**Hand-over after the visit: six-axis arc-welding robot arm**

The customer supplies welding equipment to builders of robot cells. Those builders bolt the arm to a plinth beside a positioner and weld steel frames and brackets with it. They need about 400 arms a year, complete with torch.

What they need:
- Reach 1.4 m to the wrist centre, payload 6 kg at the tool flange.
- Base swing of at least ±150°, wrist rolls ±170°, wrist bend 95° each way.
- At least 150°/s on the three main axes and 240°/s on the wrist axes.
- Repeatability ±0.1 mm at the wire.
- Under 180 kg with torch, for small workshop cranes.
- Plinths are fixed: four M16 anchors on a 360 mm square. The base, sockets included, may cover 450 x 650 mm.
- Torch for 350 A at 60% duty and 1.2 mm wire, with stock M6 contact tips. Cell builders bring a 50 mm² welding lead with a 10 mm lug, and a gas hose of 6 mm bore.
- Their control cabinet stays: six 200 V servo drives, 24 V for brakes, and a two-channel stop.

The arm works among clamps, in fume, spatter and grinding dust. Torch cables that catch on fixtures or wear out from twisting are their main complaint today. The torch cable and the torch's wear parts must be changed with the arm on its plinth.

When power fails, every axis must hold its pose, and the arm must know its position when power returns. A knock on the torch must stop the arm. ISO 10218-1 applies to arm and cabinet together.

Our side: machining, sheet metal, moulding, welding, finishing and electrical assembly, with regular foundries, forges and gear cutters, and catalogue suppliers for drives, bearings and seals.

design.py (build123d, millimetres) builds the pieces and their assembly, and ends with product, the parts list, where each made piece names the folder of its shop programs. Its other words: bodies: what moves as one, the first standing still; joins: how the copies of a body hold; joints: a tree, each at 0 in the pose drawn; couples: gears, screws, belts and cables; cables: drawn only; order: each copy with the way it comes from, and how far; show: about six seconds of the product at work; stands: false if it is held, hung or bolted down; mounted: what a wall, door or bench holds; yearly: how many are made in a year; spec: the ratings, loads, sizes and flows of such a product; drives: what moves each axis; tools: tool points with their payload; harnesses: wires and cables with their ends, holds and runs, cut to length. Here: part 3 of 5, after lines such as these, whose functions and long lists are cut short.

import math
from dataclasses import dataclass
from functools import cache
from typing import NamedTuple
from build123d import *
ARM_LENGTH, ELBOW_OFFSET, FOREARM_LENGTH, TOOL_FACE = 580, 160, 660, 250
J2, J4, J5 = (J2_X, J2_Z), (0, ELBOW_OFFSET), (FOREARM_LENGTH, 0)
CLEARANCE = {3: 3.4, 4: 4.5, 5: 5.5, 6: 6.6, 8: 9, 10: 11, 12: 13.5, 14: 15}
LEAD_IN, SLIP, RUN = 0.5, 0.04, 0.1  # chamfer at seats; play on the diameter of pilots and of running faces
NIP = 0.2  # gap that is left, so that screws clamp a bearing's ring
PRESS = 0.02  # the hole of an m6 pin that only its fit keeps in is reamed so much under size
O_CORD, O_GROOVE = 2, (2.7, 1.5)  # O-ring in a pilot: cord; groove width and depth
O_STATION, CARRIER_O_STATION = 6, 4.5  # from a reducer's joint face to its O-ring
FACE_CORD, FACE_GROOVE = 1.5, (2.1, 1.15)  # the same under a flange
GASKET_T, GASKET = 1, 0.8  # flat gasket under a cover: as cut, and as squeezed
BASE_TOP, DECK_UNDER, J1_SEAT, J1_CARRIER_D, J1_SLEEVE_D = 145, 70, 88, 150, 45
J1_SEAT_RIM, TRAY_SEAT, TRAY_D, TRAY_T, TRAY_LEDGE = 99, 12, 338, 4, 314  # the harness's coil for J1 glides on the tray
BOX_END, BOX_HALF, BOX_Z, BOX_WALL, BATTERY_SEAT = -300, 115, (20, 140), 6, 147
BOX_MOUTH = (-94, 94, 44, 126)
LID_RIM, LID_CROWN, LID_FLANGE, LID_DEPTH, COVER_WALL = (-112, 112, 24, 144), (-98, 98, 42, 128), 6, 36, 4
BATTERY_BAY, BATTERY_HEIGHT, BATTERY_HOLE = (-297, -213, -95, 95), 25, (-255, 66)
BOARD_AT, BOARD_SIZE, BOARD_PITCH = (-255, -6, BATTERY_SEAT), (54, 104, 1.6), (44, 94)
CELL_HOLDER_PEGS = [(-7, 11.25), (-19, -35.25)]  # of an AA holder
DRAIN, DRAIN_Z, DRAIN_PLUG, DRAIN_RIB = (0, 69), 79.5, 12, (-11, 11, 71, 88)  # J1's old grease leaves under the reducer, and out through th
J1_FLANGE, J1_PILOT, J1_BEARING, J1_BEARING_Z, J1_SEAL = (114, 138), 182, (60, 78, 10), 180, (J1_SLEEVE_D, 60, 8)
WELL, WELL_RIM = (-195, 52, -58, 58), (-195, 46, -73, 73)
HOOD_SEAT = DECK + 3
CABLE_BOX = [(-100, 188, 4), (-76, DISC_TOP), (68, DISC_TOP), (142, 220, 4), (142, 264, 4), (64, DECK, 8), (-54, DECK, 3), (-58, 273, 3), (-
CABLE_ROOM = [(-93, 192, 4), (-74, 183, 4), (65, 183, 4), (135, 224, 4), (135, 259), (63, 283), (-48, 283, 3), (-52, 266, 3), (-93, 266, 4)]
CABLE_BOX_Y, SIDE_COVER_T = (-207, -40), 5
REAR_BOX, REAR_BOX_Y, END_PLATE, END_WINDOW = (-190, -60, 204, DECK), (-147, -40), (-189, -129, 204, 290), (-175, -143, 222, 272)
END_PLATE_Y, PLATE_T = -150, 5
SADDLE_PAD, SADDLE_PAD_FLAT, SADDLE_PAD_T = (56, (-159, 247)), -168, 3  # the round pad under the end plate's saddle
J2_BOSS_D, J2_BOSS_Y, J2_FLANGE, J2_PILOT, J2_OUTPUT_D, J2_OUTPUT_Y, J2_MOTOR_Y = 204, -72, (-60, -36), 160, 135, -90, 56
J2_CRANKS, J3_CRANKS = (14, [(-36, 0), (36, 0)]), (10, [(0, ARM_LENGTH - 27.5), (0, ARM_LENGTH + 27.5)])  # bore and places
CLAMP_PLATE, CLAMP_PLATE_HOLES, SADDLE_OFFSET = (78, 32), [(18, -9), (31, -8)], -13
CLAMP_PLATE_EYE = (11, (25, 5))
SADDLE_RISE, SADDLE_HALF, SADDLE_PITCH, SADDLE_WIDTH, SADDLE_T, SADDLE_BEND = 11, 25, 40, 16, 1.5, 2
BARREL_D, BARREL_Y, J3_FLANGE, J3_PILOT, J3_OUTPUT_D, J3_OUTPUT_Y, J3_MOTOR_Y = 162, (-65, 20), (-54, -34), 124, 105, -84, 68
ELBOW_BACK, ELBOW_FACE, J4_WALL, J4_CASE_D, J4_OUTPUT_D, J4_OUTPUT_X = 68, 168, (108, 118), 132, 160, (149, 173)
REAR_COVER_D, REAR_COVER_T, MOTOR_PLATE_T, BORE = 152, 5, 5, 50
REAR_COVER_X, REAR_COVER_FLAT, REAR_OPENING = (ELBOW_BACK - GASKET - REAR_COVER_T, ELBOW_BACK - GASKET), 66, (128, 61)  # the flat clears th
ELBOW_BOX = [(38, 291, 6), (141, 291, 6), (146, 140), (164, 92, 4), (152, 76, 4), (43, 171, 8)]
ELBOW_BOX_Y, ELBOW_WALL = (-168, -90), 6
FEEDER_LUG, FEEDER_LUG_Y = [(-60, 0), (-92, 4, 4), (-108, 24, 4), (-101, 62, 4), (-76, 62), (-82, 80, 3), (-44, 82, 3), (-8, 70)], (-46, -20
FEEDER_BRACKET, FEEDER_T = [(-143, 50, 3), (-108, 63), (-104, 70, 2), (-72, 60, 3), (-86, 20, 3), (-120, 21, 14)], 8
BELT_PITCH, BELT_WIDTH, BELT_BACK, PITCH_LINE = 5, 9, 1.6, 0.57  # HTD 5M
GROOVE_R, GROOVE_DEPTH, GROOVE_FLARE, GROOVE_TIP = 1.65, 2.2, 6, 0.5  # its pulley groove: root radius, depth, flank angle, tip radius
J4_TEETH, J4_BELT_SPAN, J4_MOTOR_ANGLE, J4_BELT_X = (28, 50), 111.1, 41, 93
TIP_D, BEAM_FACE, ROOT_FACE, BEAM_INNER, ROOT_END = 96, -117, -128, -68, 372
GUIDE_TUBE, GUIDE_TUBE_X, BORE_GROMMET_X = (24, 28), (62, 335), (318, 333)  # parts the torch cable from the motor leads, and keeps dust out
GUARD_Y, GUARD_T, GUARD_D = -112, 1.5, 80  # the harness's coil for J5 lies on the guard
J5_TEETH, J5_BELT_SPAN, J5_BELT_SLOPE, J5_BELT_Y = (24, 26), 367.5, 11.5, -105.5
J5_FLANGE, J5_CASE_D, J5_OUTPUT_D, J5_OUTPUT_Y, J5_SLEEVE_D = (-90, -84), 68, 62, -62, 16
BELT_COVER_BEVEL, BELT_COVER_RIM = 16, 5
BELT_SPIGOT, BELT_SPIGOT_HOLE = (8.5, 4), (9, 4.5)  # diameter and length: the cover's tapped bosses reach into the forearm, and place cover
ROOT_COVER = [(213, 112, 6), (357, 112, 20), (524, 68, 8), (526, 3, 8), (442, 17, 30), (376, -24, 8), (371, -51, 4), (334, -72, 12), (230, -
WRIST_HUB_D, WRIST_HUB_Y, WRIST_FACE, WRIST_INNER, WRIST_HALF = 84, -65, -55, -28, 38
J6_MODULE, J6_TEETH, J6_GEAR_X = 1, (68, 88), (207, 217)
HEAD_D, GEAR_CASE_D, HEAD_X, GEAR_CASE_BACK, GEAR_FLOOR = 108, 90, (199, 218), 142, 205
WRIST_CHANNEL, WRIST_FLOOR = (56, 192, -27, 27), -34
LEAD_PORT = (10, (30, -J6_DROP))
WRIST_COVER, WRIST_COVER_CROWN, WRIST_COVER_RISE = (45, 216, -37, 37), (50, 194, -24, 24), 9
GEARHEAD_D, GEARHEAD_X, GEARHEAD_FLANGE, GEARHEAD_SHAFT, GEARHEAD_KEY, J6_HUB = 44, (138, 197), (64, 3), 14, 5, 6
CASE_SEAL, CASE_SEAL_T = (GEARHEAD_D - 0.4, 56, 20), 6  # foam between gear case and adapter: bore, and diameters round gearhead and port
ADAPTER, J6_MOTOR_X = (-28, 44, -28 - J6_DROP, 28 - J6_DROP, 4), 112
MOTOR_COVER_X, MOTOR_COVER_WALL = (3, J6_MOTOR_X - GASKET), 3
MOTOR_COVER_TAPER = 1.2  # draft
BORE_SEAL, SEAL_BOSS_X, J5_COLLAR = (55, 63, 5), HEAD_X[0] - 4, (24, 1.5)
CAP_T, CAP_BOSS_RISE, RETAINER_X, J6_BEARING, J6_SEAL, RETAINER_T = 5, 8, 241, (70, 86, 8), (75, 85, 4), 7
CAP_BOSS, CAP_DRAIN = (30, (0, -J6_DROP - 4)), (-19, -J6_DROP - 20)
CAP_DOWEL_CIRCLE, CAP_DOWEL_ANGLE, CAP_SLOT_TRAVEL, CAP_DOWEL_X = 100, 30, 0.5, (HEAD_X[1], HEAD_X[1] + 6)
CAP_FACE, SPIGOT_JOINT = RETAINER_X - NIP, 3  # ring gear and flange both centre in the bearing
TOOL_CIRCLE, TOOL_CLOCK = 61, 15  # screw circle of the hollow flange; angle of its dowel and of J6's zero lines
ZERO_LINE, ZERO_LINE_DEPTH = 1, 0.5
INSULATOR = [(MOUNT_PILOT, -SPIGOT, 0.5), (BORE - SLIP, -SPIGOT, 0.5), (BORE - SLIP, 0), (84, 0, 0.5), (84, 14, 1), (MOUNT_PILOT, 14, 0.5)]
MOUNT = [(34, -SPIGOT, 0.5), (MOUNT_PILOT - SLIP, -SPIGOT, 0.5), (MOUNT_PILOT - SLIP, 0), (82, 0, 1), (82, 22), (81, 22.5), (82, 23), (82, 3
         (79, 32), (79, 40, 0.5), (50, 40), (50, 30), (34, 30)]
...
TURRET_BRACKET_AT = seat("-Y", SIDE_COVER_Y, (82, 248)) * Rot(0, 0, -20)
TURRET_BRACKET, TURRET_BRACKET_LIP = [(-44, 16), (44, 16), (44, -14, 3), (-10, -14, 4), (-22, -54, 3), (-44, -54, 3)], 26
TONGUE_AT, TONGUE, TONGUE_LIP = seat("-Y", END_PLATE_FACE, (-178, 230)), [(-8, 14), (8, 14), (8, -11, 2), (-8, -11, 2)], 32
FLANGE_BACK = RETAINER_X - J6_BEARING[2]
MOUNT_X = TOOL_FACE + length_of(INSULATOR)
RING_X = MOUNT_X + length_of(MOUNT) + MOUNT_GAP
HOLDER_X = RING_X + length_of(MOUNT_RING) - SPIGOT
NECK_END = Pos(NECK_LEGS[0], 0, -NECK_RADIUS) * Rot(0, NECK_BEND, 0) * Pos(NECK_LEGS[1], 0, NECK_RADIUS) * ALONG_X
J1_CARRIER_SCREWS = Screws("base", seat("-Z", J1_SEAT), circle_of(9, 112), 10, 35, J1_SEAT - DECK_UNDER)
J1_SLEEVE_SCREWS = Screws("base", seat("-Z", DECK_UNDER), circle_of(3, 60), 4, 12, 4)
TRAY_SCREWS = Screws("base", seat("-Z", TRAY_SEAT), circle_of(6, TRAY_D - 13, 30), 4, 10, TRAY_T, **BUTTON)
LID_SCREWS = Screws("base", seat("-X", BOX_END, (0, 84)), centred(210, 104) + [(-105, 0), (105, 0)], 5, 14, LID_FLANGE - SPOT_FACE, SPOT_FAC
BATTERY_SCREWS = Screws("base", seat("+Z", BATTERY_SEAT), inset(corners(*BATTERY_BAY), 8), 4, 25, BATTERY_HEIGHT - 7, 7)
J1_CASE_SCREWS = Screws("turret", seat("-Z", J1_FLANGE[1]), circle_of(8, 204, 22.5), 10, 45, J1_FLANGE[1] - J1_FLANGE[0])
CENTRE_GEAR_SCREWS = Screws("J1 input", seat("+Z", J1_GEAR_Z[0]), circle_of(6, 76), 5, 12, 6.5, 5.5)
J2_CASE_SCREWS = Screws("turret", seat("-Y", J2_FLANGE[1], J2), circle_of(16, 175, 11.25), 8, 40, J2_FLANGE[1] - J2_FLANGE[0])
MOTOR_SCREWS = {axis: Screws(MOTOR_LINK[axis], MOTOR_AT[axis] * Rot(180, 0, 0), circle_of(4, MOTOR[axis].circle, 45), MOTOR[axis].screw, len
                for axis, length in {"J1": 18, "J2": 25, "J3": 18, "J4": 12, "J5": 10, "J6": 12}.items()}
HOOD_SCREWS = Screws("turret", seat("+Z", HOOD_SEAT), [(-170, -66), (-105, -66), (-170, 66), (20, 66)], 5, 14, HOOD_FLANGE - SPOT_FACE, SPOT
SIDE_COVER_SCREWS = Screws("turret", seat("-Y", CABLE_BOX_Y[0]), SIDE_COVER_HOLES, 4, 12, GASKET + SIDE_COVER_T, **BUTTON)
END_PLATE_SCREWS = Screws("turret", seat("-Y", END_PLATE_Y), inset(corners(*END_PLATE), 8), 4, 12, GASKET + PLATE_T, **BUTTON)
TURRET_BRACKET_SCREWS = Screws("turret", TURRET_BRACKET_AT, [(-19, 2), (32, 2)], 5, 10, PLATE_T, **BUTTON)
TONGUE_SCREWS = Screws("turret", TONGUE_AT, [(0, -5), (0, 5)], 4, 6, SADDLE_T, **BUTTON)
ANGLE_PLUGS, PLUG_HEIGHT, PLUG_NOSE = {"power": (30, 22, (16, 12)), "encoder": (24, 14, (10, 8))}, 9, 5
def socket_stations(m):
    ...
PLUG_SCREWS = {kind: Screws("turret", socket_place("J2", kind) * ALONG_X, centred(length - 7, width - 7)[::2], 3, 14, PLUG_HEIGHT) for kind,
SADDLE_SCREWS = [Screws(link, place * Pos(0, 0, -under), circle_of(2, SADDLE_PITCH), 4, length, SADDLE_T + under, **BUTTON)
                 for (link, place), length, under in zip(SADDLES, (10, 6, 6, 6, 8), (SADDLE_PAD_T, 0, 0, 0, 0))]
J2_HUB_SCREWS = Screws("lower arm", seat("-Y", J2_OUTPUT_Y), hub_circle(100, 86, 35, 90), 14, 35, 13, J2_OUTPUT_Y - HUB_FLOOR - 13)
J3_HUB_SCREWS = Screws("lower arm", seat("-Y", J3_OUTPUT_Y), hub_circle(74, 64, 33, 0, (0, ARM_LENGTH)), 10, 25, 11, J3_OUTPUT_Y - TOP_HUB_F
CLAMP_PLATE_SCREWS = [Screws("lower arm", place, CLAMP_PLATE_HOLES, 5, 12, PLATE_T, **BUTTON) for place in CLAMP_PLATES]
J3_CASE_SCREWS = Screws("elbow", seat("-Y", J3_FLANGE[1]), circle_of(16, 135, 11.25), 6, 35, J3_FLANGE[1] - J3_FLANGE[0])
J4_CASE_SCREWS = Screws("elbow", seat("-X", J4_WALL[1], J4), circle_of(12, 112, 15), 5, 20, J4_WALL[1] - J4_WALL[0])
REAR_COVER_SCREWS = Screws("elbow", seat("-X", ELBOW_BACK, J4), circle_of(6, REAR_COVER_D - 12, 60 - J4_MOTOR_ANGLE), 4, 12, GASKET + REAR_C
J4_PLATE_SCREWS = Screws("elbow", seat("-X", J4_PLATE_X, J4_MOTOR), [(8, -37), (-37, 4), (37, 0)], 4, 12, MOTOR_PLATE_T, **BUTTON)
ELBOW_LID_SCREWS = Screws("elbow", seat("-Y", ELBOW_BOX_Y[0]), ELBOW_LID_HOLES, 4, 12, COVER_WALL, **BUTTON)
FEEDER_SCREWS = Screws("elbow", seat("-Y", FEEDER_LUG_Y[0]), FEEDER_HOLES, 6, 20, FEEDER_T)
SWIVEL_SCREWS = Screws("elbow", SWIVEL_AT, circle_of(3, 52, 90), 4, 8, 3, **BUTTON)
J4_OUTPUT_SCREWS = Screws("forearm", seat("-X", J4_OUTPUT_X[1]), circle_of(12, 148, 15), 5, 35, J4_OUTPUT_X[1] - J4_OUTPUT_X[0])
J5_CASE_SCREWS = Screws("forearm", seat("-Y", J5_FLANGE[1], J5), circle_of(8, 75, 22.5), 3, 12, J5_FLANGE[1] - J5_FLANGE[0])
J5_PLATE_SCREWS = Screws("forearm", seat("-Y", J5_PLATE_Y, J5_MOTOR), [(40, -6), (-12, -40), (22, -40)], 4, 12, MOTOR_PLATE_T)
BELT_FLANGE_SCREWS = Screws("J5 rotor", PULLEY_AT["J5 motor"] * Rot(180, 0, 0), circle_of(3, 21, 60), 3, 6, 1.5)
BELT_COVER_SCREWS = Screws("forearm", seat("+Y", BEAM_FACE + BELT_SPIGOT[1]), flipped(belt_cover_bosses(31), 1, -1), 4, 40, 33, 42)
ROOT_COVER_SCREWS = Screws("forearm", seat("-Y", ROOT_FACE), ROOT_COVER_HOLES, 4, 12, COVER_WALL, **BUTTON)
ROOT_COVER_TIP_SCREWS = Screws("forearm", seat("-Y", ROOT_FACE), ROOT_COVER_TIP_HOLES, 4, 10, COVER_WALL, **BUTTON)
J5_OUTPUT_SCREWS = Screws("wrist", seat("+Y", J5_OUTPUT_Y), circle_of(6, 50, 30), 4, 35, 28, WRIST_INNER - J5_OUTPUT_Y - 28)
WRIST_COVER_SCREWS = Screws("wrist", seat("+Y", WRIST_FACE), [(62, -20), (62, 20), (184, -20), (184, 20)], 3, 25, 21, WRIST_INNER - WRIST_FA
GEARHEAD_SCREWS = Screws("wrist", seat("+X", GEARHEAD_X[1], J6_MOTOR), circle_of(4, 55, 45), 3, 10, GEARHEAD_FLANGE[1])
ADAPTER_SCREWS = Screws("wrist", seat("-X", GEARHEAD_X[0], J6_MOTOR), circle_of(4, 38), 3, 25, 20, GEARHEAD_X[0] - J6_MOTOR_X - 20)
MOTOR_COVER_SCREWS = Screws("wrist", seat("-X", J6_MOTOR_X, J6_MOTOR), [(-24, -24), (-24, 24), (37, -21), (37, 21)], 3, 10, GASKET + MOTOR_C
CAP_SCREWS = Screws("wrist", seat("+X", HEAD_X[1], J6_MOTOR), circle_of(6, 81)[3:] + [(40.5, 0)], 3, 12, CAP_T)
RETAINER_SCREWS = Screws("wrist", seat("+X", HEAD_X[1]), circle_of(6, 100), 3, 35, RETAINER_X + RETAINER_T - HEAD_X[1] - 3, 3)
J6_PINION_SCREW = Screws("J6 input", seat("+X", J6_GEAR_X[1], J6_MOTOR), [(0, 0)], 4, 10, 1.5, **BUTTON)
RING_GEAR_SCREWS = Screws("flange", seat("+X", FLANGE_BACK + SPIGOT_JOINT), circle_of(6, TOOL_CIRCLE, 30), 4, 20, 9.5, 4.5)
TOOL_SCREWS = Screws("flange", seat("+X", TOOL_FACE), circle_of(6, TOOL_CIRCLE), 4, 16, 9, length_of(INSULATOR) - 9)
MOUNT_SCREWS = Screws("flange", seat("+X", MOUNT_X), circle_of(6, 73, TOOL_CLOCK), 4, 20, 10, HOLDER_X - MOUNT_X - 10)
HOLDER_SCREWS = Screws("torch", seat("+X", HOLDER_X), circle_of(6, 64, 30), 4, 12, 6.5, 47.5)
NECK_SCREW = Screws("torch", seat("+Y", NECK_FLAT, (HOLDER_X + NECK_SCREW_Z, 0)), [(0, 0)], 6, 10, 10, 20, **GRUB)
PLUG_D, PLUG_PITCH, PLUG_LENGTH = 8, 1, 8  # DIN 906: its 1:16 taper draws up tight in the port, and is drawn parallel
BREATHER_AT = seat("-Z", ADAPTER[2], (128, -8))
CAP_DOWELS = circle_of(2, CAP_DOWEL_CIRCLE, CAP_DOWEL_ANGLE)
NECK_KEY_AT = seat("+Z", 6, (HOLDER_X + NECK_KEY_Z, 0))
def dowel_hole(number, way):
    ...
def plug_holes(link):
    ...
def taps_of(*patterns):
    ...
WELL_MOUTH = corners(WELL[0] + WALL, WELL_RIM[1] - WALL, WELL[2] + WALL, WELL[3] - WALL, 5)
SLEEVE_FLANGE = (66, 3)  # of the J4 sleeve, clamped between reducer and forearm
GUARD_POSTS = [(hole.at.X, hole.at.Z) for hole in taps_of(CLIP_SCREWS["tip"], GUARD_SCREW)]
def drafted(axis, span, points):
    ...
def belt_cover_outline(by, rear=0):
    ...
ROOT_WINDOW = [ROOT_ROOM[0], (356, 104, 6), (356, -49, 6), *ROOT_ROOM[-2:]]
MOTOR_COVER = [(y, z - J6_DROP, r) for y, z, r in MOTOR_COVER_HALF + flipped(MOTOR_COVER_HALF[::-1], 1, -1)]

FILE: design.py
# The way that the seat faces, its station, outline, window and screws.
GASKETS = {
    "Lid gasket": ("-X", BOX_END, corners(*LID_RIM, 6), corners(*BOX_MOUTH, 8), [LID_SCREWS]),
    "Battery gasket": ("+Z", BATTERY_SEAT, corners(*BATTERY_BAY, 4), inset(corners(*BATTERY_BAY, 26), 12), [BATTERY_SCREWS]),
    "Hood gasket": ("+Z", HOOD_SEAT, corners(*WELL_RIM, 8), WELL_MOUTH, [HOOD_SCREWS]),
    "Side gasket": ("-Y", CABLE_BOX_Y[0], CABLE_BOX, CABLE_ROOM, [SIDE_COVER_SCREWS]),
    "End gasket": ("-Y", END_PLATE_Y, corners(*END_PLATE, 4), corners(*END_WINDOW, 8), [END_PLATE_SCREWS]),
    "Elbow gasket": ("-Y", ELBOW_BOX_Y[0], ELBOW_BOX, inset(ELBOW_BOX, ELBOW_WALL), [ELBOW_LID_SCREWS]),
    "Rear gasket": ("-X", ELBOW_BACK, rear_outline(REAR_COVER_D, REAR_COVER_FLAT), rear_outline(*REAR_OPENING), [REAR_COVER_SCREWS]),
    "Belt gasket": ("-Y", BEAM_FACE, belt_cover_outline(0), less(belt_cover_outline(BELT_COVER_RIM, BELT_COVER_RIM), *[(22, spot) for spot in belt_cover_bosses(35.5)]), [BELT_COVER_SCREWS]),
    "Root gasket": ("-Y", ROOT_FACE, ROOT_COVER, ROOT_WINDOW, [ROOT_COVER_SCREWS, ROOT_COVER_TIP_SCREWS]),
    "Wrist gasket": ("-Y", WRIST_FACE, corners(*WRIST_COVER, 4), corners(*WRIST_CHANNEL, 6), [WRIST_COVER_SCREWS]),
    "Motor gasket": ("-X", J6_MOTOR_X, corners(*ADAPTER), inset(MOTOR_COVER, MOTOR_COVER_WALL), [MOTOR_COVER_SCREWS]),
}
GASKET_EYES = {"Belt gasket": (15, BELT_SPIGOT_HOLE[0]), "Motor gasket": (10, CLEARANCE[3])}  # eye and hole, where they are not the usual ones


def make_gasket(name):
    """Drawn as cut, so that it reaches into seat and cover by its squeeze."""
    way, station, rim, window, patterns = GASKETS[name]
    axis, middle = way[1], station + sum(WAY[way]) * GASKET / 2
    eye, bore = GASKET_EYES.get(name, (15, CLEARANCE[patterns[0].d]))
    holes = [(bore, tuple(v for other, v in zip("XYZ", h.at) if other != axis)) for h in taps_of(*patterns)]
    with BuildPart() as gasket:
        span = (middle - GASKET_T / 2, middle + GASKET_T / 2)
        pad(axis, span, rim)
        pocket(axis, span, less(shape_of(window), *[(eye, spot) for d, spot in holes]), *holes)
    return gasket.part


# ================================================================ plates and brackets
def plate(axis, span, shape, holes):
    with BuildPart() as piece:
        pad(axis, span, shape)
        drill(holes)
    return piece.part


SIDE_COVER_BORES = SIDE_COVER_SCREWS.clear() + TURRET_BRACKET_SCREWS.taps(through=SIDE_COVER_T)
END_PLATE_BORES = END_PLATE_SCREWS.clear() + SADDLE_SCREWS[0].taps(through=PLATE_T) + TONGUE_SCREWS.taps(through=PLATE_T)

TURRET_BRACKET_BORES = seen_from(TURRET_BRACKET_AT, TURRET_BRACKET_SCREWS.clear() + SADDLE_SCREWS[1].taps(through=PLATE_T))
TONGUE_BORES = seen_from(TONGUE_AT, TONGUE_SCREWS.clear())
CLAMP_PLATE_BORES = seen_from(CLAMP_PLATES[0], CLAMP_PLATE_SCREWS[0].clear() + SADDLE_SCREWS[2].taps(through=PLATE_T)) + bores("drill", "Z", (PLATE_T, 0), *CLAMP_PLATE_EYE)
REAR_COVER_BORES = [*REAR_COVER_SCREWS.clear(), *SWIVEL_SCREWS.taps(through=REAR_COVER_T), *bores("drill", "X", REAR_COVER_X, SWIVEL_NOSE + 0.5, J4)]
MOTOR_PLATE_BORES = {axis: seen_from(MOTOR_AT[axis], MOTOR_SCREWS[axis].taps(through=MOTOR_PLATE_T)) for axis in ("J4", "J5")}
J5_PLATE, BELT_TAKE_UP = [(-48, -24, 4), (24, -24, 4), (24, 48, 4), (-48, 48, 12)], 3


def make_coil_tray():
    return plate("Z", (TRAY_SEAT - TRAY_T, TRAY_SEAT), (TRAY_D, (0, 0)), TRAY_SCREWS.clear())


def make_side_cover():
    return plate("Y", (SIDE_COVER_Y, SIDE_COVER_Y + SIDE_COVER_T), CABLE_BOX, SIDE_COVER_BORES)


def make_end_plate():
    return plate("Y", (END_PLATE_FACE, END_PLATE_FACE + PLATE_T), corners(*END_PLATE, 4), END_PLATE_BORES)


def make_saddle_pad():
    shape = less(shape_of(SADDLE_PAD), corners(END_PLATE[0], SADDLE_PAD_FLAT, *END_PLATE[2:]))
    return plate("Y", (END_PLATE_FACE - SADDLE_PAD_T, END_PLATE_FACE), shape, SADDLE_SCREWS[0].clear())


def lipped_plate(points, t, lip, holes):
    """A plate whose first edge is bent up, at an inner radius of its thickness."""
    (x0, y), (x1, _) = points[:2]
    with BuildPart() as piece:
        pad("Z", (0, t), points)
        pad("X", (x0, x1), [(y - 1, 0), (y + 2 * t, 0, 2 * t), (y + 2 * t, lip), (y + t, lip), (y + t, t, t), (y - 1, t)])
        drill(holes)
    return piece.part


def make_turret_bracket():
    return lipped_plate(TURRET_BRACKET, PLATE_T, TURRET_BRACKET_LIP, TURRET_BRACKET_BORES)


def make_cable_tongue():
    return lipped_plate(TONGUE, SADDLE_T, TONGUE_LIP, TONGUE_BORES)


def make_pulley_guard():
    """Lies between the J5 pulley and the coil of J6's leads."""
    span = (GUARD_Y - GUARD_T, GUARD_Y)
    return plate("Y", span, wrapped(28, beside_belt(GUARD_POSTS[0][0], 0), GUARD_D, J5), bores("drill", "Y", span, CLEARANCE[4], *GUARD_POSTS) + bores("drill", "Y", span, 18.6, J5))


def make_clamp_plate():
    return plate("Z", (0, PLATE_T), centred(*CLAMP_PLATE, r=4), CLAMP_PLATE_BORES)


def make_feeder_bracket():
    return plate("Y", (FEEDER_LUG_Y[0] - FEEDER_T, FEEDER_LUG_Y[0]), FEEDER_BRACKET, FEEDER_SCREWS.clear())


def make_rear_cover():
    return plate("X", REAR_COVER_X, rear_outline(REAR_COVER_D, REAR_COVER_FLAT), REAR_COVER_BORES)


def make_motor_plate(axis):
    """Its slots lie along the belt, and set the tension."""
    points, screws, slot_angle = {"J4": (J4_PLATE, J4_PLATE_SCREWS, 90 + J4_MOTOR_ANGLE), "J5": (J5_PLATE, J5_PLATE_SCREWS, -J5_BELT_SLOPE)}[axis]
    with BuildPart() as piece:
        with BuildSketch():
            add(outline(points))
            Circle(MOTOR[axis].pilot / 2 + 0.25, mode=Mode.SUBTRACT)
            with Locations([(h.at.X, h.at.Y) for h in seen_from(MOTOR_AT[axis], screws.clear())]):
                SlotCenterToCenter(BELT_TAKE_UP, CLEARANCE[screws.d], rotation=slot_angle, mode=Mode.SUBTRACT)
        extrude(amount=MOTOR_PLATE_T)
        drill(MOTOR_PLATE_BORES[axis])
    return piece.part


SADDLE_SLOPE, SADDLE_FOOT = 60, 13.5
SADDLE_CROWN = SADDLE_FOOT - SADDLE_RISE / math.tan(math.radians(SADDLE_SLOPE))


def make_saddle():
    """The user's gas hose and welding lead are strapped to it."""
    shift, inner, outer = SADDLE_T * math.tan(math.radians(SADDLE_SLOPE / 2)), SADDLE_BEND, SADDLE_BEND + SADDLE_T
    half = [(SADDLE_CROWN, SADDLE_RISE, inner), (SADDLE_FOOT, 0, outer), (SADDLE_HALF, 0), (SADDLE_HALF, SADDLE_T),
            (SADDLE_FOOT + shift, SADDLE_T, inner), (SADDLE_CROWN + shift, SADDLE_RISE + SADDLE_T, outer)]
    holes = bores("drill", "Z", (SADDLE_T, 0), CLEARANCE[4], *circle_of(2, SADDLE_PITCH))
    return plate("Y", (-SADDLE_WIDTH / 2, SADDLE_WIDTH / 2), half + flipped(half[::-1], -1), holes)


def make_belt_flange():
    holes = seen_from(BELT_FLANGE_SCREWS.face, BELT_FLANGE_SCREWS.clear())
    return plate("Z", (0, BELT_FLANGE_SCREWS.grip), (PULLEY["J5 motor"][2] + 2, (0, 0)), holes)


def make_battery_board():
    return plate("Z", (0, BOARD_SIZE[2]), centred(*BOARD_SIZE[:2]), bores("drill", "Z", (0, BOARD_SIZE[2]), 3.2, *centred(*BOARD_PITCH))
                 + bores("drill", "Z", (0, BOARD_SIZE[2]), 2.6, *CELL_HOLDER_PEGS))


# ================================================================ gears, pulleys and sleeves
def gear_outline(module, teeth):
    """Involute teeth of 20 degrees, with a tooth on +x."""
    pitch_r, pressure = module * teeth / 2, math.radians(20)
    base_r, root_r, tip_r = pitch_r * math.cos(pressure), pitch_r - 1.25 * module, pitch_r + module
    foot_r = max(base_r, root_r)

    def flank(tooth, side, r):
        roll = math.acos(min(base_r / r, 1))
        half = (math.pi * module / 2 - BACKLASH[module]) / 2 / pitch_r + math.tan(pressure) - pressure - math.tan(roll) + roll
        turn = 2 * math.pi * tooth / teeth + side * half
        return r * math.cos(turn), r * math.sin(turn)

    edges = []
    for k in range(teeth):
        for side in (-1, 1):
            edges.append(Edge.make_three_point_arc(*[flank(k, side, r) for r in (foot_r, (foot_r + tip_r) / 2, tip_r)]))
            if foot_r > root_r:
                edges.append(Edge.make_line(flank(k, side, root_r), flank(k, side, foot_r)))
        edges += [Edge.make_line(flank(k, -1, tip_r), flank(k, 1, tip_r)), Edge.make_line(flank(k, 1, root_r), flank(k + 1, -1, root_r))]
    return Face(Wire(edges))


def cut_teeth(module, teeth, span):
    with BuildSketch(mode=Mode.PRIVATE) as gaps:
        Circle(module * (teeth / 2 + 2))
        add(gear_outline(module, teeth), mode=Mode.SUBTRACT)
    pocket("Z", span, gaps.sketch)


def tip_d(module, teeth):
    return module * (teeth + 2)


def keyway_top(bore, key):
    return bore / 2 + key * 0.4 + 0.2


def cut_keyway(bore, key, span):
    pocket("Z", span, corners(0, keyway_top(bore, key), -key / 2, key / 2))


J1_PINION = [(CLEARANCE[5], 0), (tip_d(J1_MODULE, J1_TEETH[0]), 0), (tip_d(J1_MODULE, J1_TEETH[0]), PINION_NECK),
             (30, PINION_NECK), (30, PINION_LENGTH, 0.5), (SERVO_750.shaft, PINION_LENGTH, 0.5), (SERVO_750.shaft, PINION_FLOOR), (CLEARANCE[5], PINION_FLOOR)]
PINION_RELIEF = (18, (PINION_FACE, PINION_NECK))  # run-out of the hob
CENTRE_GEAR = [(60, 0, 0.5), (tip_d(J1_MODULE, J1_TEETH[1]), 0), (tip_d(J1_MODULE, J1_TEETH[1]), 12), (60, 12, 0.5)]
CENTRE_GEAR_AT = Pos(0, 0, J1_GEAR_Z[0]) * Rot(0, 0, 180 / J1_TEETH[1])
CENTRE_GEAR_HOLES = seen_from(CENTRE_GEAR_AT, CENTRE_GEAR_SCREWS.clear())
J6_FACE = J6_GEAR_X[1] - J6_GEAR_X[0]
J6_PINION = [(GEARHEAD_SHAFT, -J6_HUB, 0.5), (28, -J6_HUB, 0.5), (28, 0), (tip_d(J6_MODULE, J6_TEETH[0]), 0), (tip_d(J6_MODULE, J6_TEETH[0]), J6_FACE),
             (GEARHEAD_SHAFT, J6_FACE, 0.5)]
GEAR_SPIGOT = (FLANGE_BACK - J6_GEAR_X[0], FLANGE_BACK - J6_GEAR_X[0] + SPIGOT_JOINT - NIP)
RING_GEAR = [(BORE, -6.5, 0.8), (BORE_SEAL[0], -6.5, 0.8), (BORE_SEAL[0], 0), (tip_d(J6_MODULE, J6_TEETH[1]), 0), (tip_d(J6_MODULE, J6_TEETH[1]), J6_FACE),
             (75, J6_FACE), (75, GEAR_SPIGOT[0], 0.5), (J6_BEARING[0], GEAR_SPIGOT[0]), (J6_BEARING[0], GEAR_SPIGOT[1], 0.3), (BORE, GEAR_SPIGOT[1], 0.5)]
RING_GEAR_AT = seat("+X", J6_GEAR_X[0]) * Rot(0, 0, 180 / J6_TEETH[1])
RING_GEAR_HOLES = seen_from(RING_GEAR_AT, RING_GEAR_SCREWS.taps())
FLANGE = [(BORE, SPIGOT_JOINT, 0.5), (J6_BEARING[0], SPIGOT_JOINT, 0.5), (J6_BEARING[0], J6_BEARING[2]), (J6_SEAL[0], J6_BEARING[2]),
          (J6_SEAL[0], TOOL_FACE - FLANGE_BACK, 0.5), (BORE, TOOL_FACE - FLANGE_BACK, 0.5)]
FLANGE_AT = seat("+X", FLANGE_BACK)
FLANGE_HOLES = seen_from(FLANGE_AT, RING_GEAR_SCREWS.clear() + TOOL_SCREWS.taps() + dowel_hole(0, -1))
FLANGE_LINE, RETAINER_LINE = ([circle_of(1, d, TOOL_CLOCK)[0] for d in span] for span in ((78, 69), (112, 82)))
J1_SLEEVE_AT, J1_SLEEVE_BORE, J1_SLEEVE_LENGTH = Pos(0, 0, DECK_UNDER - 4), 40, 137
J1_SLEEVE = [(J1_SLEEVE_BORE, 0, 0.5), (72, 0, 0.5), (72, 4), (J1_SLEEVE_D - SLIP, 4), (J1_SLEEVE_D - SLIP, J1_SLEEVE_LENGTH - 4), (42.5, J1_SLEEVE_LENGTH),
             (J1_SLEEVE_BORE, J1_SLEEVE_LENGTH, 0.5)]  # its tapered nose goes in against the seal's lip
J1_LINER = [(35, -4, 1.5), (J1_SLEEVE_BORE + 0.1, -4, 0.5), (J1_SLEEVE_BORE + 0.1, J1_SLEEVE_LENGTH), (44, J1_SLEEVE_LENGTH), (44, J1_SLEEVE_LENGTH + 4, 1),
            (35, J1_SLEEVE_LENGTH + 4, 2.5)]  # keeps the harness off the sleeve's steel
J1_SLEEVE_HOLES = seen_from(J1_SLEEVE_AT, J1_SLEEVE_SCREWS.clear())
J4_SLEEVE = [(BORE, 0, 1.5), (SLEEVE_FLANGE[0] - 0.2, 0, 0.5), (SLEEVE_FLANGE[0] - 0.2, SLEEVE_FLANGE[1]), (54, SLEEVE_FLANGE[1]), (54, 91, 0.5), (BORE, 91, 1)]
J5_SLEEVE = [(13, 0, 0.5), (J5_SLEEVE_D - SLIP, 0, 0.5), (J5_SLEEVE_D - SLIP, 10 - J5_COLLAR[1]), (J5_COLLAR[0] - 0.2, 10 - J5_COLLAR[1]), (J5_COLLAR[0] - 0.2, 10),
             (18, 10), (18, 63, 0.5), (13, 63, 1.5)]  # its collar is shut in between wrist and reducer


def make_j1_pinion():
    with BuildPart() as pinion:
        add(revolved(J1_PINION))
        cut(revolved(tube(PINION_RELIEF[0], 30, *PINION_RELIEF[1])))
        cut_teeth(J1_MODULE, J1_TEETH[0], (0, PINION_FACE))
        pocket("X", (7, 16), corners(-3, 3, PINION_FLOOR + 4, PINION_LENGTH + 1), (SERVO_750.key, (0, PINION_FLOOR + 4)))  # slot for the motor's key
    return pinion.part


def make_centre_gear():
    with BuildPart() as gear:
        add(revolved(CENTRE_GEAR))
        drill(CENTRE_GEAR_HOLES)
        cut_teeth(J1_MODULE, J1_TEETH[1], (0, length_of(CENTRE_GEAR)))
    return gear.part


def make_j6_pinion():
    with BuildPart() as pinion:
        add(revolved(J6_PINION))
        cut_keyway(GEARHEAD_SHAFT, GEARHEAD_KEY, (-J6_HUB, J6_FACE))
        cut_teeth(J6_MODULE, J6_TEETH[0], (0, J6_FACE))
    return pinion.part


def make_ring_gear():
    with BuildPart() as gear:
        add(revolved(RING_GEAR))
        drill(RING_GEAR_HOLES)
        cut_teeth(J6_MODULE, J6_TEETH[1], (0, J6_FACE))
    return gear.part


def pulley_d(teeth):
    return round(teeth * BELT_PITCH / math.pi - 2 * PITCH_LINE, 2)


def pulley_profile(name):
    teeth, bore, hub_d, hub, key = PULLEY[name]
    return [(bore, 0, 0.5), (pulley_d(teeth), 0, 1), (pulley_d(teeth), PULLEY_FACE), (hub_d, PULLEY_FACE), (hub_d, PULLEY_FACE + hub, 0.5), (bore, PULLEY_FACE + hub, 0.5)]


def pulley_holes(name):
    teeth, bore, hub_d, hub, key = PULLEY[name]
    flange_taps = seen_from(PULLEY_AT[name], BELT_FLANGE_SCREWS.taps()) if name == "J5 motor" else []
    return bores("nut", "X", (hub_d / 2, bore / 2 - 0.5), 4, (0, PULLEY_FACE + hub / 2)) + flange_taps


def groove_flank(teeth, offset=0):
    """One side of the groove on +x, or a line at an offset from it: the root's middle, both ends of the straight flank, and the end of the tip's radius."""
    rim, flare = pulley_d(teeth) / 2, math.radians(GROOVE_FLARE)
    root, along, aside = Vector(rim - GROOVE_DEPTH + GROOVE_R, 0), Vector(math.cos(flare), math.sin(flare)), Vector(-math.sin(flare), math.cos(flare))
    foot = root + aside * (GROOVE_R + GROOVE_TIP)
    tip = foot + along * (math.sqrt((rim - GROOVE_TIP) ** 2 - foot.dot(aside) ** 2) - foot.dot(along))
    return root - (GROOVE_R - offset, 0), root + aside * (GROOVE_R - offset), tip - aside * (GROOVE_TIP + offset), tip + tip.normalized() * (GROOVE_TIP + offset)


def groove_outline(teeth):
    root, low, high, tip = groove_flank(teeth)
    with BuildSketch() as groove:
        with BuildLine():
            RadiusArc(root, low, GROOVE_R)
            Line(low, high)
            RadiusArc(high, tip, -GROOVE_TIP)
            Polyline(tip, tip + (1, 0), (tip.X + 1, 0))
            mirror(about=Plane.XZ)
        make_face()
    return groove.sketch


def make_pulley(name):
    """Its hub guides one edge of the belt."""
    teeth, bore, hub_d, hub, key = PULLEY[name]
    groove = groove_outline(teeth)
    with BuildPart() as pulley:
        add(revolved(pulley_profile(name)))
        with BuildSketch():
            with PolarLocations(0, teeth):
                add(groove)
        extrude(amount=PULLEY_FACE, dir=WAY["+Z"], mode=Mode.SUBTRACT)
        if key:
            cut_keyway(bore, key, (0, PULLEY_FACE + hub))
        drill(pulley_holes(name))
    return pulley.part


def with_zero_line(profile, holes, line):
    with BuildPart() as piece:
        add(turned(profile, holes))
        pocket("Z", (length_of(profile) - ZERO_LINE_DEPTH, length_of(profile)), wrapped(ZERO_LINE, line[0], ZERO_LINE, line[1]))
    return piece.part


def make_flange():
    return with_zero_line(FLANGE, FLANGE_HOLES, FLANGE_LINE)


def make_guide_tube():
    return turned(tube(*GUIDE_TUBE, *GUIDE_TUBE_X))


def make_j1_sleeve():
    return turned(J1_SLEEVE, J1_SLEEVE_HOLES)


def make_j1_liner():
    return turned(J1_LINER)


def make_j4_sleeve():
    return turned(J4_SLEEVE)


def make_j5_sleeve():
    return turned(J5_SLEEVE)


# ================================================================ wrist head
# An O-ring round the bearing's outer ring shuts the gap between cap and retainer
GEAR_CAP_HOLES = [
    *sealed_seat("X", (RETAINER_X, FLANGE_BACK), J6_BEARING[1]), *bores("seat", "X", (FLANGE_BACK, HEAD_X[1]), 81),
    *bores("sink", "X", (HEAD_X[1], HEAD_X[1] + 4), 20, J6_MOTOR), *bores("ream", "X", CAP_DOWEL_X, 3, CAP_DOWELS[0]),
    *CAP_SCREWS.clear(), *bores("drill", "X", (CAP_FACE, HEAD_X[1]), CLEARANCE[3], *RETAINER_SCREWS.spots), *plug_holes("wrist"),
    *bores("nut", "X", (HEAD_X[1], HEAD_X[1] + CAP_T), PLUG_D, CAP_DRAIN),
]
RETAINER = [(81, 0), (HEAD_D, 0), (HEAD_D, RETAINER_T, 0.5), (J6_SEAL[1], RETAINER_T, 0.5), (J6_SEAL[1], 2), (81, 2)]
RETAINER_HOLES = bores("sink", "Z", (RETAINER_T, RETAINER_T - 3), 6, *RETAINER_SCREWS.spots) + bores("drill", "Z", (RETAINER_T - 3, 0), CLEARANCE[3], *RETAINER_SCREWS.spots)
# One bore centres both the motor and the gearhead.
ADAPTER_HOLES = [*bores("seat", "X", (J6_MOTOR_X, GEARHEAD_X[0]), SERVO_100.pilot, J6_MOTOR), Bore(BREATHER_AT.position, WAY["+Z"], 6, 18, "nut"),
                 *ADAPTER_SCREWS.clear(), *taps_of(MOTOR_SCREWS["J6"], MOTOR_COVER_SCREWS), *bores("drill", "X", (J6_MOTOR_X, GEARHEAD_X[0]), *LEAD_PORT)]


def gear_cap_outline():
    return wrapped(HEAD_D, (0, 0), GEAR_CASE_D, J6_MOTOR)


def dowel_slot():
    near, far = (circle_of(2, CAP_DOWEL_CIRCLE + side * 2 * CAP_SLOT_TRAVEL, CAP_DOWEL_ANGLE)[1] for side in (-1, 1))
    return wrapped(3, near, 3, far)


def make_gear_cap():
    with BuildPart() as cap:
        pad("X", (HEAD_X[1], HEAD_X[1] + CAP_T), gear_cap_outline())
        pad("X", (HEAD_X[1], CAP_FACE), (HEAD_D, (0, 0)))
        pad("X", (HEAD_X[1], HEAD_X[1] + CAP_T + CAP_BOSS_RISE), CAP_BOSS)
        drill(GEAR_CAP_HOLES)
        pocket("X", CAP_DOWEL_X, dowel_slot())
    return cap.part


def make_bearing_retainer():
    return with_zero_line(RETAINER, RETAINER_HOLES, RETAINER_LINE)


def make_motor_adapter():
    return plate("X", (J6_MOTOR_X, GEARHEAD_X[0]), corners(*ADAPTER), ADAPTER_HOLES)


def motor_cover_body(start=MOTOR_COVER_X[0], wall=0):
    with BuildPart() as body:
        add(tapered("X", (start, inset(MOTOR_COVER, wall + MOTOR_COVER_TAPER)), (MOTOR_COVER_X[1], inset(MOTOR_COVER, wall))))
        fillet(body.edges().group_by(Axis.X)[0], 1 if wall else 5)
        if not wall:
            add(drafted("X", (MOTOR_COVER_X[1], MOTOR_COVER_X[1] - MOTOR_COVER_WALL), corners(*ADAPTER)))
    return body.part


def make_motor_cover():
    with BuildPart() as cover:
        add(motor_cover_body())
        cut(motor_cover_body(J6_MOTOR_X - SERVO_100.length - 0.5, MOTOR_COVER_WALL))
        drill(MOTOR_COVER_SCREWS.clear())
    return cover.part


def make_case_seal():
    """Drawn as cut, so that it reaches into case and adapter by its squeeze."""
    (bore, d, port_d), middle = CASE_SEAL, (GEARHEAD_X[0] + GEAR_CASE_BACK) / 2
    span = (middle - CASE_SEAL_T / 2, middle + CASE_SEAL_T / 2)
    return plate("X", span, wrapped(d, J6_MOTOR, port_d, LEAD_PORT[1]), bores("drill", "X", span, bore, J6_MOTOR) + bores("drill", "X", span, LEAD_PORT[0] - 3, LEAD_PORT[1]))


# ================================================================ torch
INSULATOR_AT, MOUNT_AT, RING_AT, HOLDER_AT = (seat("+X", x) for x in (TOOL_FACE, MOUNT_X, RING_X, HOLDER_X))
INSULATOR_HOLES = seen_from(INSULATOR_AT, TOOL_SCREWS.clear() + MOUNT_SCREWS.taps(through=length_of(INSULATOR)) + dowel_hole(0, 1) + dowel_hole(1, -1))
MOUNT_HOLES = seen_from(MOUNT_AT, MOUNT_SCREWS.clear() + dowel_hole(1, 1))
FLUTE_WIDTH = 10
MOUNT_RING_HOLES = seen_from(RING_AT, HOLDER_SCREWS.taps(through=HOLDER_X - RING_X) + bores("drill", "X", (HOLDER_X, RING_X), 7.4, *MOUNT_SCREWS.spots) + dowel_hole(2, -1))
KEY_HOLE_AT = seat("+X", 30, (0, NECK_SCREW_Z))  # the way to the neck's set screw, under a plug
HOLDER_HOLES = seen_from(HOLDER_AT, HOLDER_SCREWS.clear() + dowel_hole(2, 1) + dowel_hole(3, 1)) + [Bore(KEY_HOLE_AT.position, WAY["-X"], CLEARANCE[6], 11, "drill")]
NECK_SOCKET_BORES = bores("seat", "Z", (length_of(TORCH_BODY), NECK_SOCKET[1]), NECK_D) + bores("seat", "Z", NECK_SOCKET[::-1], CONDUCTOR_D)
TORCH_BODY_HOLES = [*seen_from(HOLDER_AT, dowel_hole(3, -1)), *bores("nut", "X", (19, 7), NECK_SCREW.d, (0, NECK_SCREW_Z)), *bores("ream", "Y", (19, 7), 3 - PRESS, (0, NECK_KEY_Z))]
GAS_PORTS = bores("drill", "X", (6.5, -6.5), 2.5, (0, 20)) + bores("drill", "Y", (6.5, -6.5), 2.5, (0, 23))
TIP_HOLDER_HOLES = bores("tap", "Z", (length_of(TIP_HOLDER), length_of(TIP_HOLDER) - 9), 6) + GAS_PORTS  # tip thread M6


def make_torch_insulator():
    return turned(INSULATOR, INSULATOR_HOLES)

def make_torch_holder():
    with BuildPart() as holder:
        add(turned(HOLDER, HOLDER_HOLES))
        cut(revolved(tube(HOLDER_GROOVE[0], HOLDER[1][0], *HOLDER_GROOVE[1])))
    return holder.part


def make_torch_body():
    return turned(TORCH_BODY, NECK_SOCKET_BORES + TORCH_BODY_HOLES)


def make_torch_nut():
    return turned(TORCH_NUT)


def make_nozzle():
    return turned(NOZZLE)


def make_tip_holder():
    with BuildPart() as holder:
        add(turned(TIP_HOLDER, TIP_HOLDER_HOLES))
        pocket("Z", (TIP_FLATS_Z, length_of(TIP_HOLDER)), *[flipped(corners(TIP_FLATS / 2, 8, -8, 8), side) for side in (1, -1)])
    return holder.part


# ================================================================ bought: crash mount and swan neck
def make_torch_mount():
    """Its springs, three-point seat and switch stay undrawn"""
    with BuildPart() as mount:
        add(revolved(MOUNT))
        with Locations((0, 0, MOUNT_BALL_Z)):
            Sphere((MOUNT_BALL + RUN) / 2, mode=Mode.SUBTRACT)
        with BuildSketch(Plane.XY.offset(MOUNT_SCREWS.grip)):
            with PolarLocations(math.hypot(*MOUNT_SCREWS.spots[0]) + 5, 6, TOOL_CLOCK):
                SlotCenterToCenter(10, FLUTE_WIDTH)
        extrude(amount=length_of(MOUNT), mode=Mode.SUBTRACT)
        drill(MOUNT_HOLES)
    return mount.part


def make_mount_ring():
    with BuildPart() as ring:
        with Locations((0, 0, MOUNT_X + MOUNT_BALL_Z - RING_X)):
            Sphere(MOUNT_BALL / 2)
        pocket("Z", (-MOUNT_BALL, MOUNT_BALL), (MOUNT_RING[0][0], (0, 0)))
        add(revolved(MOUNT_RING))
        drill(MOUNT_RING_HOLES)
    return ring.part


NECK_RING, NECK_RING_Z = 9.5, 4  # bore and station of the foot's O-ring


def neck_tube(bore, d, start):
    """One layer of the neck, from a station on its straight to the jacket's end in the nozzle seat."""
    with BuildPart() as layer:
        with BuildLine(Plane.XZ):
            straight = Line((start, 0), (NECK_LEGS[0], 0))
            bend = JernArc(straight @ 1, straight % 1, NECK_RADIUS, -NECK_BEND)
            Line(bend @ 1, bend @ 1 + (bend % 1) * (NECK_LEGS[1] + SEAT_JACKET))
        with BuildSketch(Plane.YZ.offset(start)):
            Circle(d / 2)
            Circle(bore / 2, mode=Mode.SUBTRACT)
        sweep()
    return layer.part


def make_torch_neck():
    return neck_tube(JACKET_BORE, NECK_D, JACKET_START)


def make_neck_insulation():
    with BuildPart() as insulation:
        add(neck_tube(CONDUCTOR_D, JACKET_BORE, JACKET_START))
        add(ALONG_X * revolved(tube(CONDUCTOR_D, NECK_D, NECK_FOOT, JACKET_START)))
        add(NECK_END * revolved([(CONDUCTOR_D, SEAT_JACKET), (NECK_D, SEAT_JACKET), (NECK_D, SEAT_END), (JACKET_BORE, SEAT_END),
                                 (JACKET_BORE, SEAT_JACKET + 2), (CONDUCTOR_D, SEAT_JACKET + 2)]))
    return insulation.part


def make_neck_conductor():
    """Its foot plugs into the torch body: a keyway clocks it, and a set screw on a flat presses it home."""
    nose, foot, shoulder = CONDUCTOR_D - RUN, NECK_D - 0.02, NECK_SOCKET[1] - NECK_SOCKET[0]
    groove, key, screw = [NECK_RING_Z + side * FACE_GROOVE[0] / 2 for side in (-1, 1)], NECK_KEY_Z - NECK_SOCKET[0], NECK_SCREW_Z - NECK_SOCKET[0]
    with BuildPart() as conductor:
        add(neck_tube(NECK_BORE, CONDUCTOR_D, NECK_FOOT))
        add(ALONG_X * revolved([(NECK_BORE, 0.5), (nose, 0.5, 0.5), (nose, groove[0]), (NECK_RING, groove[0]), (NECK_RING, groove[1]), (nose, groove[1]),
                                (nose, shoulder), (foot, shoulder, 0.8), (foot, NECK_FOOT), (NECK_BORE, NECK_FOOT)]))
        add(NECK_END * revolved([(NECK_BORE, SEAT_JACKET), (CONDUCTOR_D, SEAT_JACKET), (CONDUCTOR_D, SEAT_JACKET + 2), (JACKET_BORE, SEAT_JACKET + 2),
                                 (JACKET_BORE, SEAT_END), (10.4, SEAT_END), (10.4, SEAT_END - 3.5), (10, SEAT_END - 3.5), (10, SEAT_END - 16), (NECK_BORE, SEAT_END - 16)]))
        pocket("Z", (NECK_KEY_AT.position.Z - 0.02, NECK_D), corners(shoulder, key + 2.5, -1.51, 1.51))
        pocket("Y", (NECK_FLAT, NECK_D), centred(NECK_SCREW.d + 0.4, NECK_D, (screw, 0)))
    return conductor.part


def make_nozzle_seat():
    return turned(NOZZLE_SEAT)


# ================================================================ bought: motors
def motor_bore(m):
    return round(m.frame * 0.85)


def motor_stations(m):
    """Where the winding begins and ends, and where the brake begins."""
    return -m.flange - 12, -round(m.body * 0.62), -round(m.body * 0.62) - 14


def motor_bearing(m):
    return {8: (8, 22, 7), 14: (15, 32, 9), 19: (20, 42, 9)}[m.shaft]


def plug_nose(kind, station=0):
    (u0, v0, _), b, (u1, v1, _), d = centred(*ANGLE_PLUGS[kind][2], (0, station))
    return [(u0, v0), b, (u1, v1 - 3), (u1 - 3, v1), d]


def socket_taps(m, kind):
    return seen_from(MOTOR_AT["J2"], PLUG_SCREWS[kind].taps()) if m is SERVO_1500 else []


def motor_socket(m, kind, size):
    top, station = m.frame / 2 + m.socket_rise, socket_stations(m)[kind]
    pad("X", (m.frame / 2 - 1, top), centred(*(ANGLE_PLUGS[kind][:2] if m is SERVO_1500 else size), (0, station)))
    if m is SERVO_1500:
        pocket("X", (top - PLUG_NOSE, top), plug_nose(kind, station))
        drill(socket_taps(m, kind))


def screw_notches(m):
    notch = 0.18 * m.frame
    return [centred(2 * notch, 2 * notch, spot, 2) for spot in centred(m.frame, m.frame)]


@cache
def make_motor_frame(m):
    front, back, brake = motor_stations(m)
    bore, d, width = motor_bearing(m)
    with BuildPart() as frame:
        pad("Z", (-m.body, 0), centred(m.frame, m.frame, r=m.frame / 20))
        pocket("Z", (-m.body, -m.flange), *screw_notches(m))
        pad("Z", (0, 3), (m.pilot - SLIP, (0, 0)))
        motor_socket(m, "power", (16, 14))
        cut(revolved([(0, 3), (m.shaft + RUN, 3), (m.shaft + RUN, -3), (d, -3), (d, -3 - width), (motor_bore(m), -3 - width), (motor_bore(m), back - 2), (d, back - 2),
                      (d, back - 2 - width), (bore + 2, back - 2 - width), (bore + 2, brake), (motor_bore(m), brake), (motor_bore(m), -m.body), (0, -m.body)]))
        if m in SEALED_MOTORS:
            pocket("Z", (MOTOR_SEAL_Z, MOTOR_SEAL_Z + MOTOR_SEAL[1]), (MOTOR_SEAL[0], (0, 0)))
        drill(bores("drill", "Z", (0, -m.flange), CLEARANCE[m.screw], *circle_of(4, m.circle, 45)))
    return frame.part


@cache
def make_motor_stator(m):
    front, back, brake = motor_stations(m)
    d, gap = motor_bore(m), m.frame * 0.5
    return turned([(gap + 4, front), (d - 4, front, 1), (d - 4, front - 6), (d, front - 6), (d, back + 6), (d - 4, back + 6), (d - 4, back, 1),
                   (gap + 4, back), (gap + 4, back + 6), (gap, back + 6), (gap, front - 6), (gap + 4, front - 6)])


@cache
def make_motor_rotor(m):
    front, back, brake = motor_stations(m)
    journal, magnets = motor_bearing(m)[0] - SLIP, m.frame * 0.5 - 1
    with BuildPart() as rotor:
        pad("Z", (-3.5, m.reach), (m.shaft - 0.02, (0, 0)))
        add(revolved([(0, -3.5), (journal, -3.5), (journal, front - 6), (magnets, front - 6), (magnets, back + 6), (journal, back + 6), (journal, 1 - m.body),
                      (6, 1 - m.body), (6, -m.body - 10), (0, -m.body - 10)]))
        pad("X", (0, keyway_top(m.shaft, m.key) - 0.2), corners(0.01 - m.key / 2, m.key / 2 - 0.01, 5, m.reach - 5))
        drill(motor_shaft_taps(m))
    return rotor.part


def motor_shaft_taps(m):
    return bores("tap", "Z", (m.reach, m.reach - 14), 5) if m.shaft == 19 else []


@cache
def make_motor_bearing(m):
    bore, d, width = motor_bearing(m)
    return turned(tube(bore, d, -width, 0, 0.3))


@cache
def make_motor_seal(m):
    return make_lip_seal(m.shaft, *MOTOR_SEAL)


@cache
def make_motor_brake(m):
    brake, bore, d = motor_stations(m)[2], motor_bearing(m)[0] + 0.4, motor_bore(m)
    return turned([(bore, brake), (d - 4, brake), (d - 4, brake - 2), (d - 10, brake - 2), (d - 10, brake - 5), (d, brake - 5), (d, -m.body), (bore, -m.body)])


@cache
def make_motor_encoder(m):
    with BuildPart() as encoder:
        pad("Z", (-m.length, -m.body), centred(m.frame - 1, m.frame - 1))
        pocket("Z", (-m.length, -m.body), *screw_notches(m))
        pocket("Z", (-m.body - 11, -m.body), (6.2, (0, 0)))
        motor_socket(m, "encoder", (16, 12))
    return encoder.part


def motor_copies(m, make, stations=(0,)):
    return [FRAME[MOTOR_LINK[axis]] * MOTOR_AT[axis] * Pos(0, 0, z) * make(m) for axis in MOTOR if MOTOR[axis] is m for z in stations]


def motor_bearings(m):
    return motor_copies(m, make_motor_bearing, (-3, motor_stations(m)[1] - 2))


# ================================================================ bought: reducers
def groove_at(d, station):
    """Corners of an O-ring groove in a pilot, in rising stations."""
    (a, b), floor = (station - O_GROOVE[0] / 2, station + O_GROOVE[0] / 2), d - 2 * O_GROOVE[1]
    return [(d - SLIP, a), (floor, a), (floor, b), (d - SLIP, b)]


def cycloidal_case(bore, pilot, flange_d, flange, span):
    d = pilot - SLIP
    return [(bore + RUN, span[0]), (d, span[0], 1), (d, flange[0]), (flange_d, flange[0], 0.5), (flange_d, flange[1], 0.5), (d, flange[1]),
            *groove_at(pilot, flange[1] + O_STATION), (d, span[1], 1), (bore + RUN, span[1])]


def cycloidal_output(d, span, bore):
    return [(bore, span[0]), (d - SLIP, span[0], 1), *groove_at(d, span[0] + O_STATION), (d - SLIP, span[1], 1), (bore, span[1])]


J6_SHAFT_X = (J6_GEAR_X[0] - J6_HUB, J6_GEAR_X[1] - 0.3)
# Place in the link that holds it, profile along the axis, and holes.
REDUCER_PARTS = {
    "J1 reducer carrier": (GROUND, [(48, J1_SEAT), (J1_CARRIER_D - SLIP, J1_SEAT, LEAD_IN), *groove_at(J1_CARRIER_D, J1_SEAT + CARRIER_O_STATION), (J1_CARRIER_D - SLIP, 154, 1), (60 + RUN, 154),
                                    (60 + RUN, 123), (48, 123)], J1_CARRIER_SCREWS.taps() + bores("drill", "Z", (J1_SEAT, 154), 5, DRAIN)),
    "J1 reducer case": (GROUND, cycloidal_case(J1_CARRIER_D, J1_PILOT, 222, J1_FLANGE, (101, 150)), J1_CASE_SCREWS.clear()),
    "J1 reducer input": (GROUND, [(48, 124), (59.98, 124), (59.98, 156), (88, 156), (88, J1_GEAR_Z[0]), (59.98, J1_GEAR_Z[0]), (59.98, J1_BEARING_Z - 2), (60.01, J1_BEARING_Z),
                                  (60.01, J1_BEARING_Z + J1_BEARING[2], 0.5), (48, J1_BEARING_Z + J1_BEARING[2])], CENTRE_GEAR_SCREWS.taps(through=6)),
    "J2 reducer case": (J2_AXIS, cycloidal_case(J2_OUTPUT_D, J2_PILOT, 190, J2_FLANGE, (-73, -24)), J2_CASE_SCREWS.clear()),
    "J2 reducer output": (ALONG_Y, cycloidal_output(J2_OUTPUT_D, (J2_OUTPUT_Y, -14), 22), J2_HUB_SCREWS.taps() + bores("drill", "Y", (J2_OUTPUT_Y, -14), J2_CRANKS[0], *J2_CRANKS[1])),
    "J3 reducer case": (ALONG_Y, cycloidal_case(J3_OUTPUT_D, J3_PILOT, 145, J3_FLANGE, (-66, -24)), J3_CASE_SCREWS.clear()),
    "J3 reducer output": (J3_AXIS, cycloidal_output(J3_OUTPUT_D, (J3_OUTPUT_Y, -19), 18), J3_HUB_SCREWS.taps() + bores("drill", "Y", (J3_OUTPUT_Y, -19), J3_CRANKS[0], *J3_CRANKS[1])),
    "J4 reducer case": (J4_AXIS, [(66 + RUN, J4_WALL[1]), (J4_CASE_D - SLIP, J4_WALL[1], 0.5), (J4_CASE_D - SLIP, 163), (104, 163), (104, 134), (66 + RUN, 134)], J4_CASE_SCREWS.taps()),
    "J4 reducer output": (ALONG_X, [(J4_CASE_D + RUN, J4_OUTPUT_X[0]), (J4_OUTPUT_D - SLIP, J4_OUTPUT_X[0]), (J4_OUTPUT_D - SLIP, J4_OUTPUT_X[1], 0.5), (55, J4_OUTPUT_X[1]),
                                    (55, 168), (100, 168), (100, 135), (102, 135), (102, 164), (J4_CASE_D + RUN, 164)], J4_OUTPUT_SCREWS.clear()),
    "J4 reducer input": (J4_AXIS, [(56, 87), (63.98, 87, 0.5), (63.98, 107.5), (66, 107.5), (66, 136), (99, 136), (99, 148), (66, 148), (66, 166), (56, 166)], []),
    "J5 reducer case": (J5_AXIS, [(27 + RUN, -93), (64, -93), (64, J5_FLANGE[0]), (82, J5_FLANGE[0]), (82, J5_FLANGE[1]), (J5_CASE_D - SLIP, J5_FLANGE[1]),
                                  (J5_CASE_D - SLIP, -67, 0.5), (J5_OUTPUT_D + RUN, -67), (J5_OUTPUT_D + RUN, -86), (27 + RUN, -86)], J5_CASE_SCREWS.clear()),
    "J5 reducer output": (ALONG_Y, [(44, -85), (J5_OUTPUT_D - SLIP, -85), (J5_OUTPUT_D - SLIP, J5_OUTPUT_Y, 0.5), (19, J5_OUTPUT_Y), (19, -65), (28, -65), (28, -75), (44, -75)],
                          J5_OUTPUT_SCREWS.taps()),
    "J5 reducer input": (J5_AXIS, [(19, -108), (24.98, -108, 0.5), (24.98, -93.5), (27, -93.5), (27, -84), (43, -84), (43, -77), (27, -77), (27, -66), (19, -66)], []),
    "J6 gearhead": (seat("+X", 0, J6_MOTOR), [(17, GEARHEAD_X[0] - 4), (SERVO_100.pilot - 0.02, GEARHEAD_X[0] - 4, 0.5), (SERVO_100.pilot - 0.02, GEARHEAD_X[0]),
                                              (GEARHEAD_D, GEARHEAD_X[0], 0.5), (GEARHEAD_D, GEARHEAD_X[1]), (GEARHEAD_FLANGE[0] - 0.01, GEARHEAD_X[1]),
                                              (GEARHEAD_FLANGE[0] - 0.01, 200), (20 + RUN, 200), (20 + RUN, 181), (36, 181), (36, 150), (17, 150)],
                    GEARHEAD_SCREWS.clear() + ADAPTER_SCREWS.taps()),
    # The shaft ends short of the pinion's face, so that the washer clamps the hub.
    "J6 gearhead output": (seat("+X", 0, J6_MOTOR), [(0, 163), (9, 163), (9, 151), (35, 151), (35, 180), (20, 180), (20, J6_SHAFT_X[0]), (GEARHEAD_SHAFT, J6_SHAFT_X[0]),
                                                     (GEARHEAD_SHAFT, J6_SHAFT_X[1], 0.5), (0, J6_SHAFT_X[1])], J6_PINION_SCREW.taps()),
}
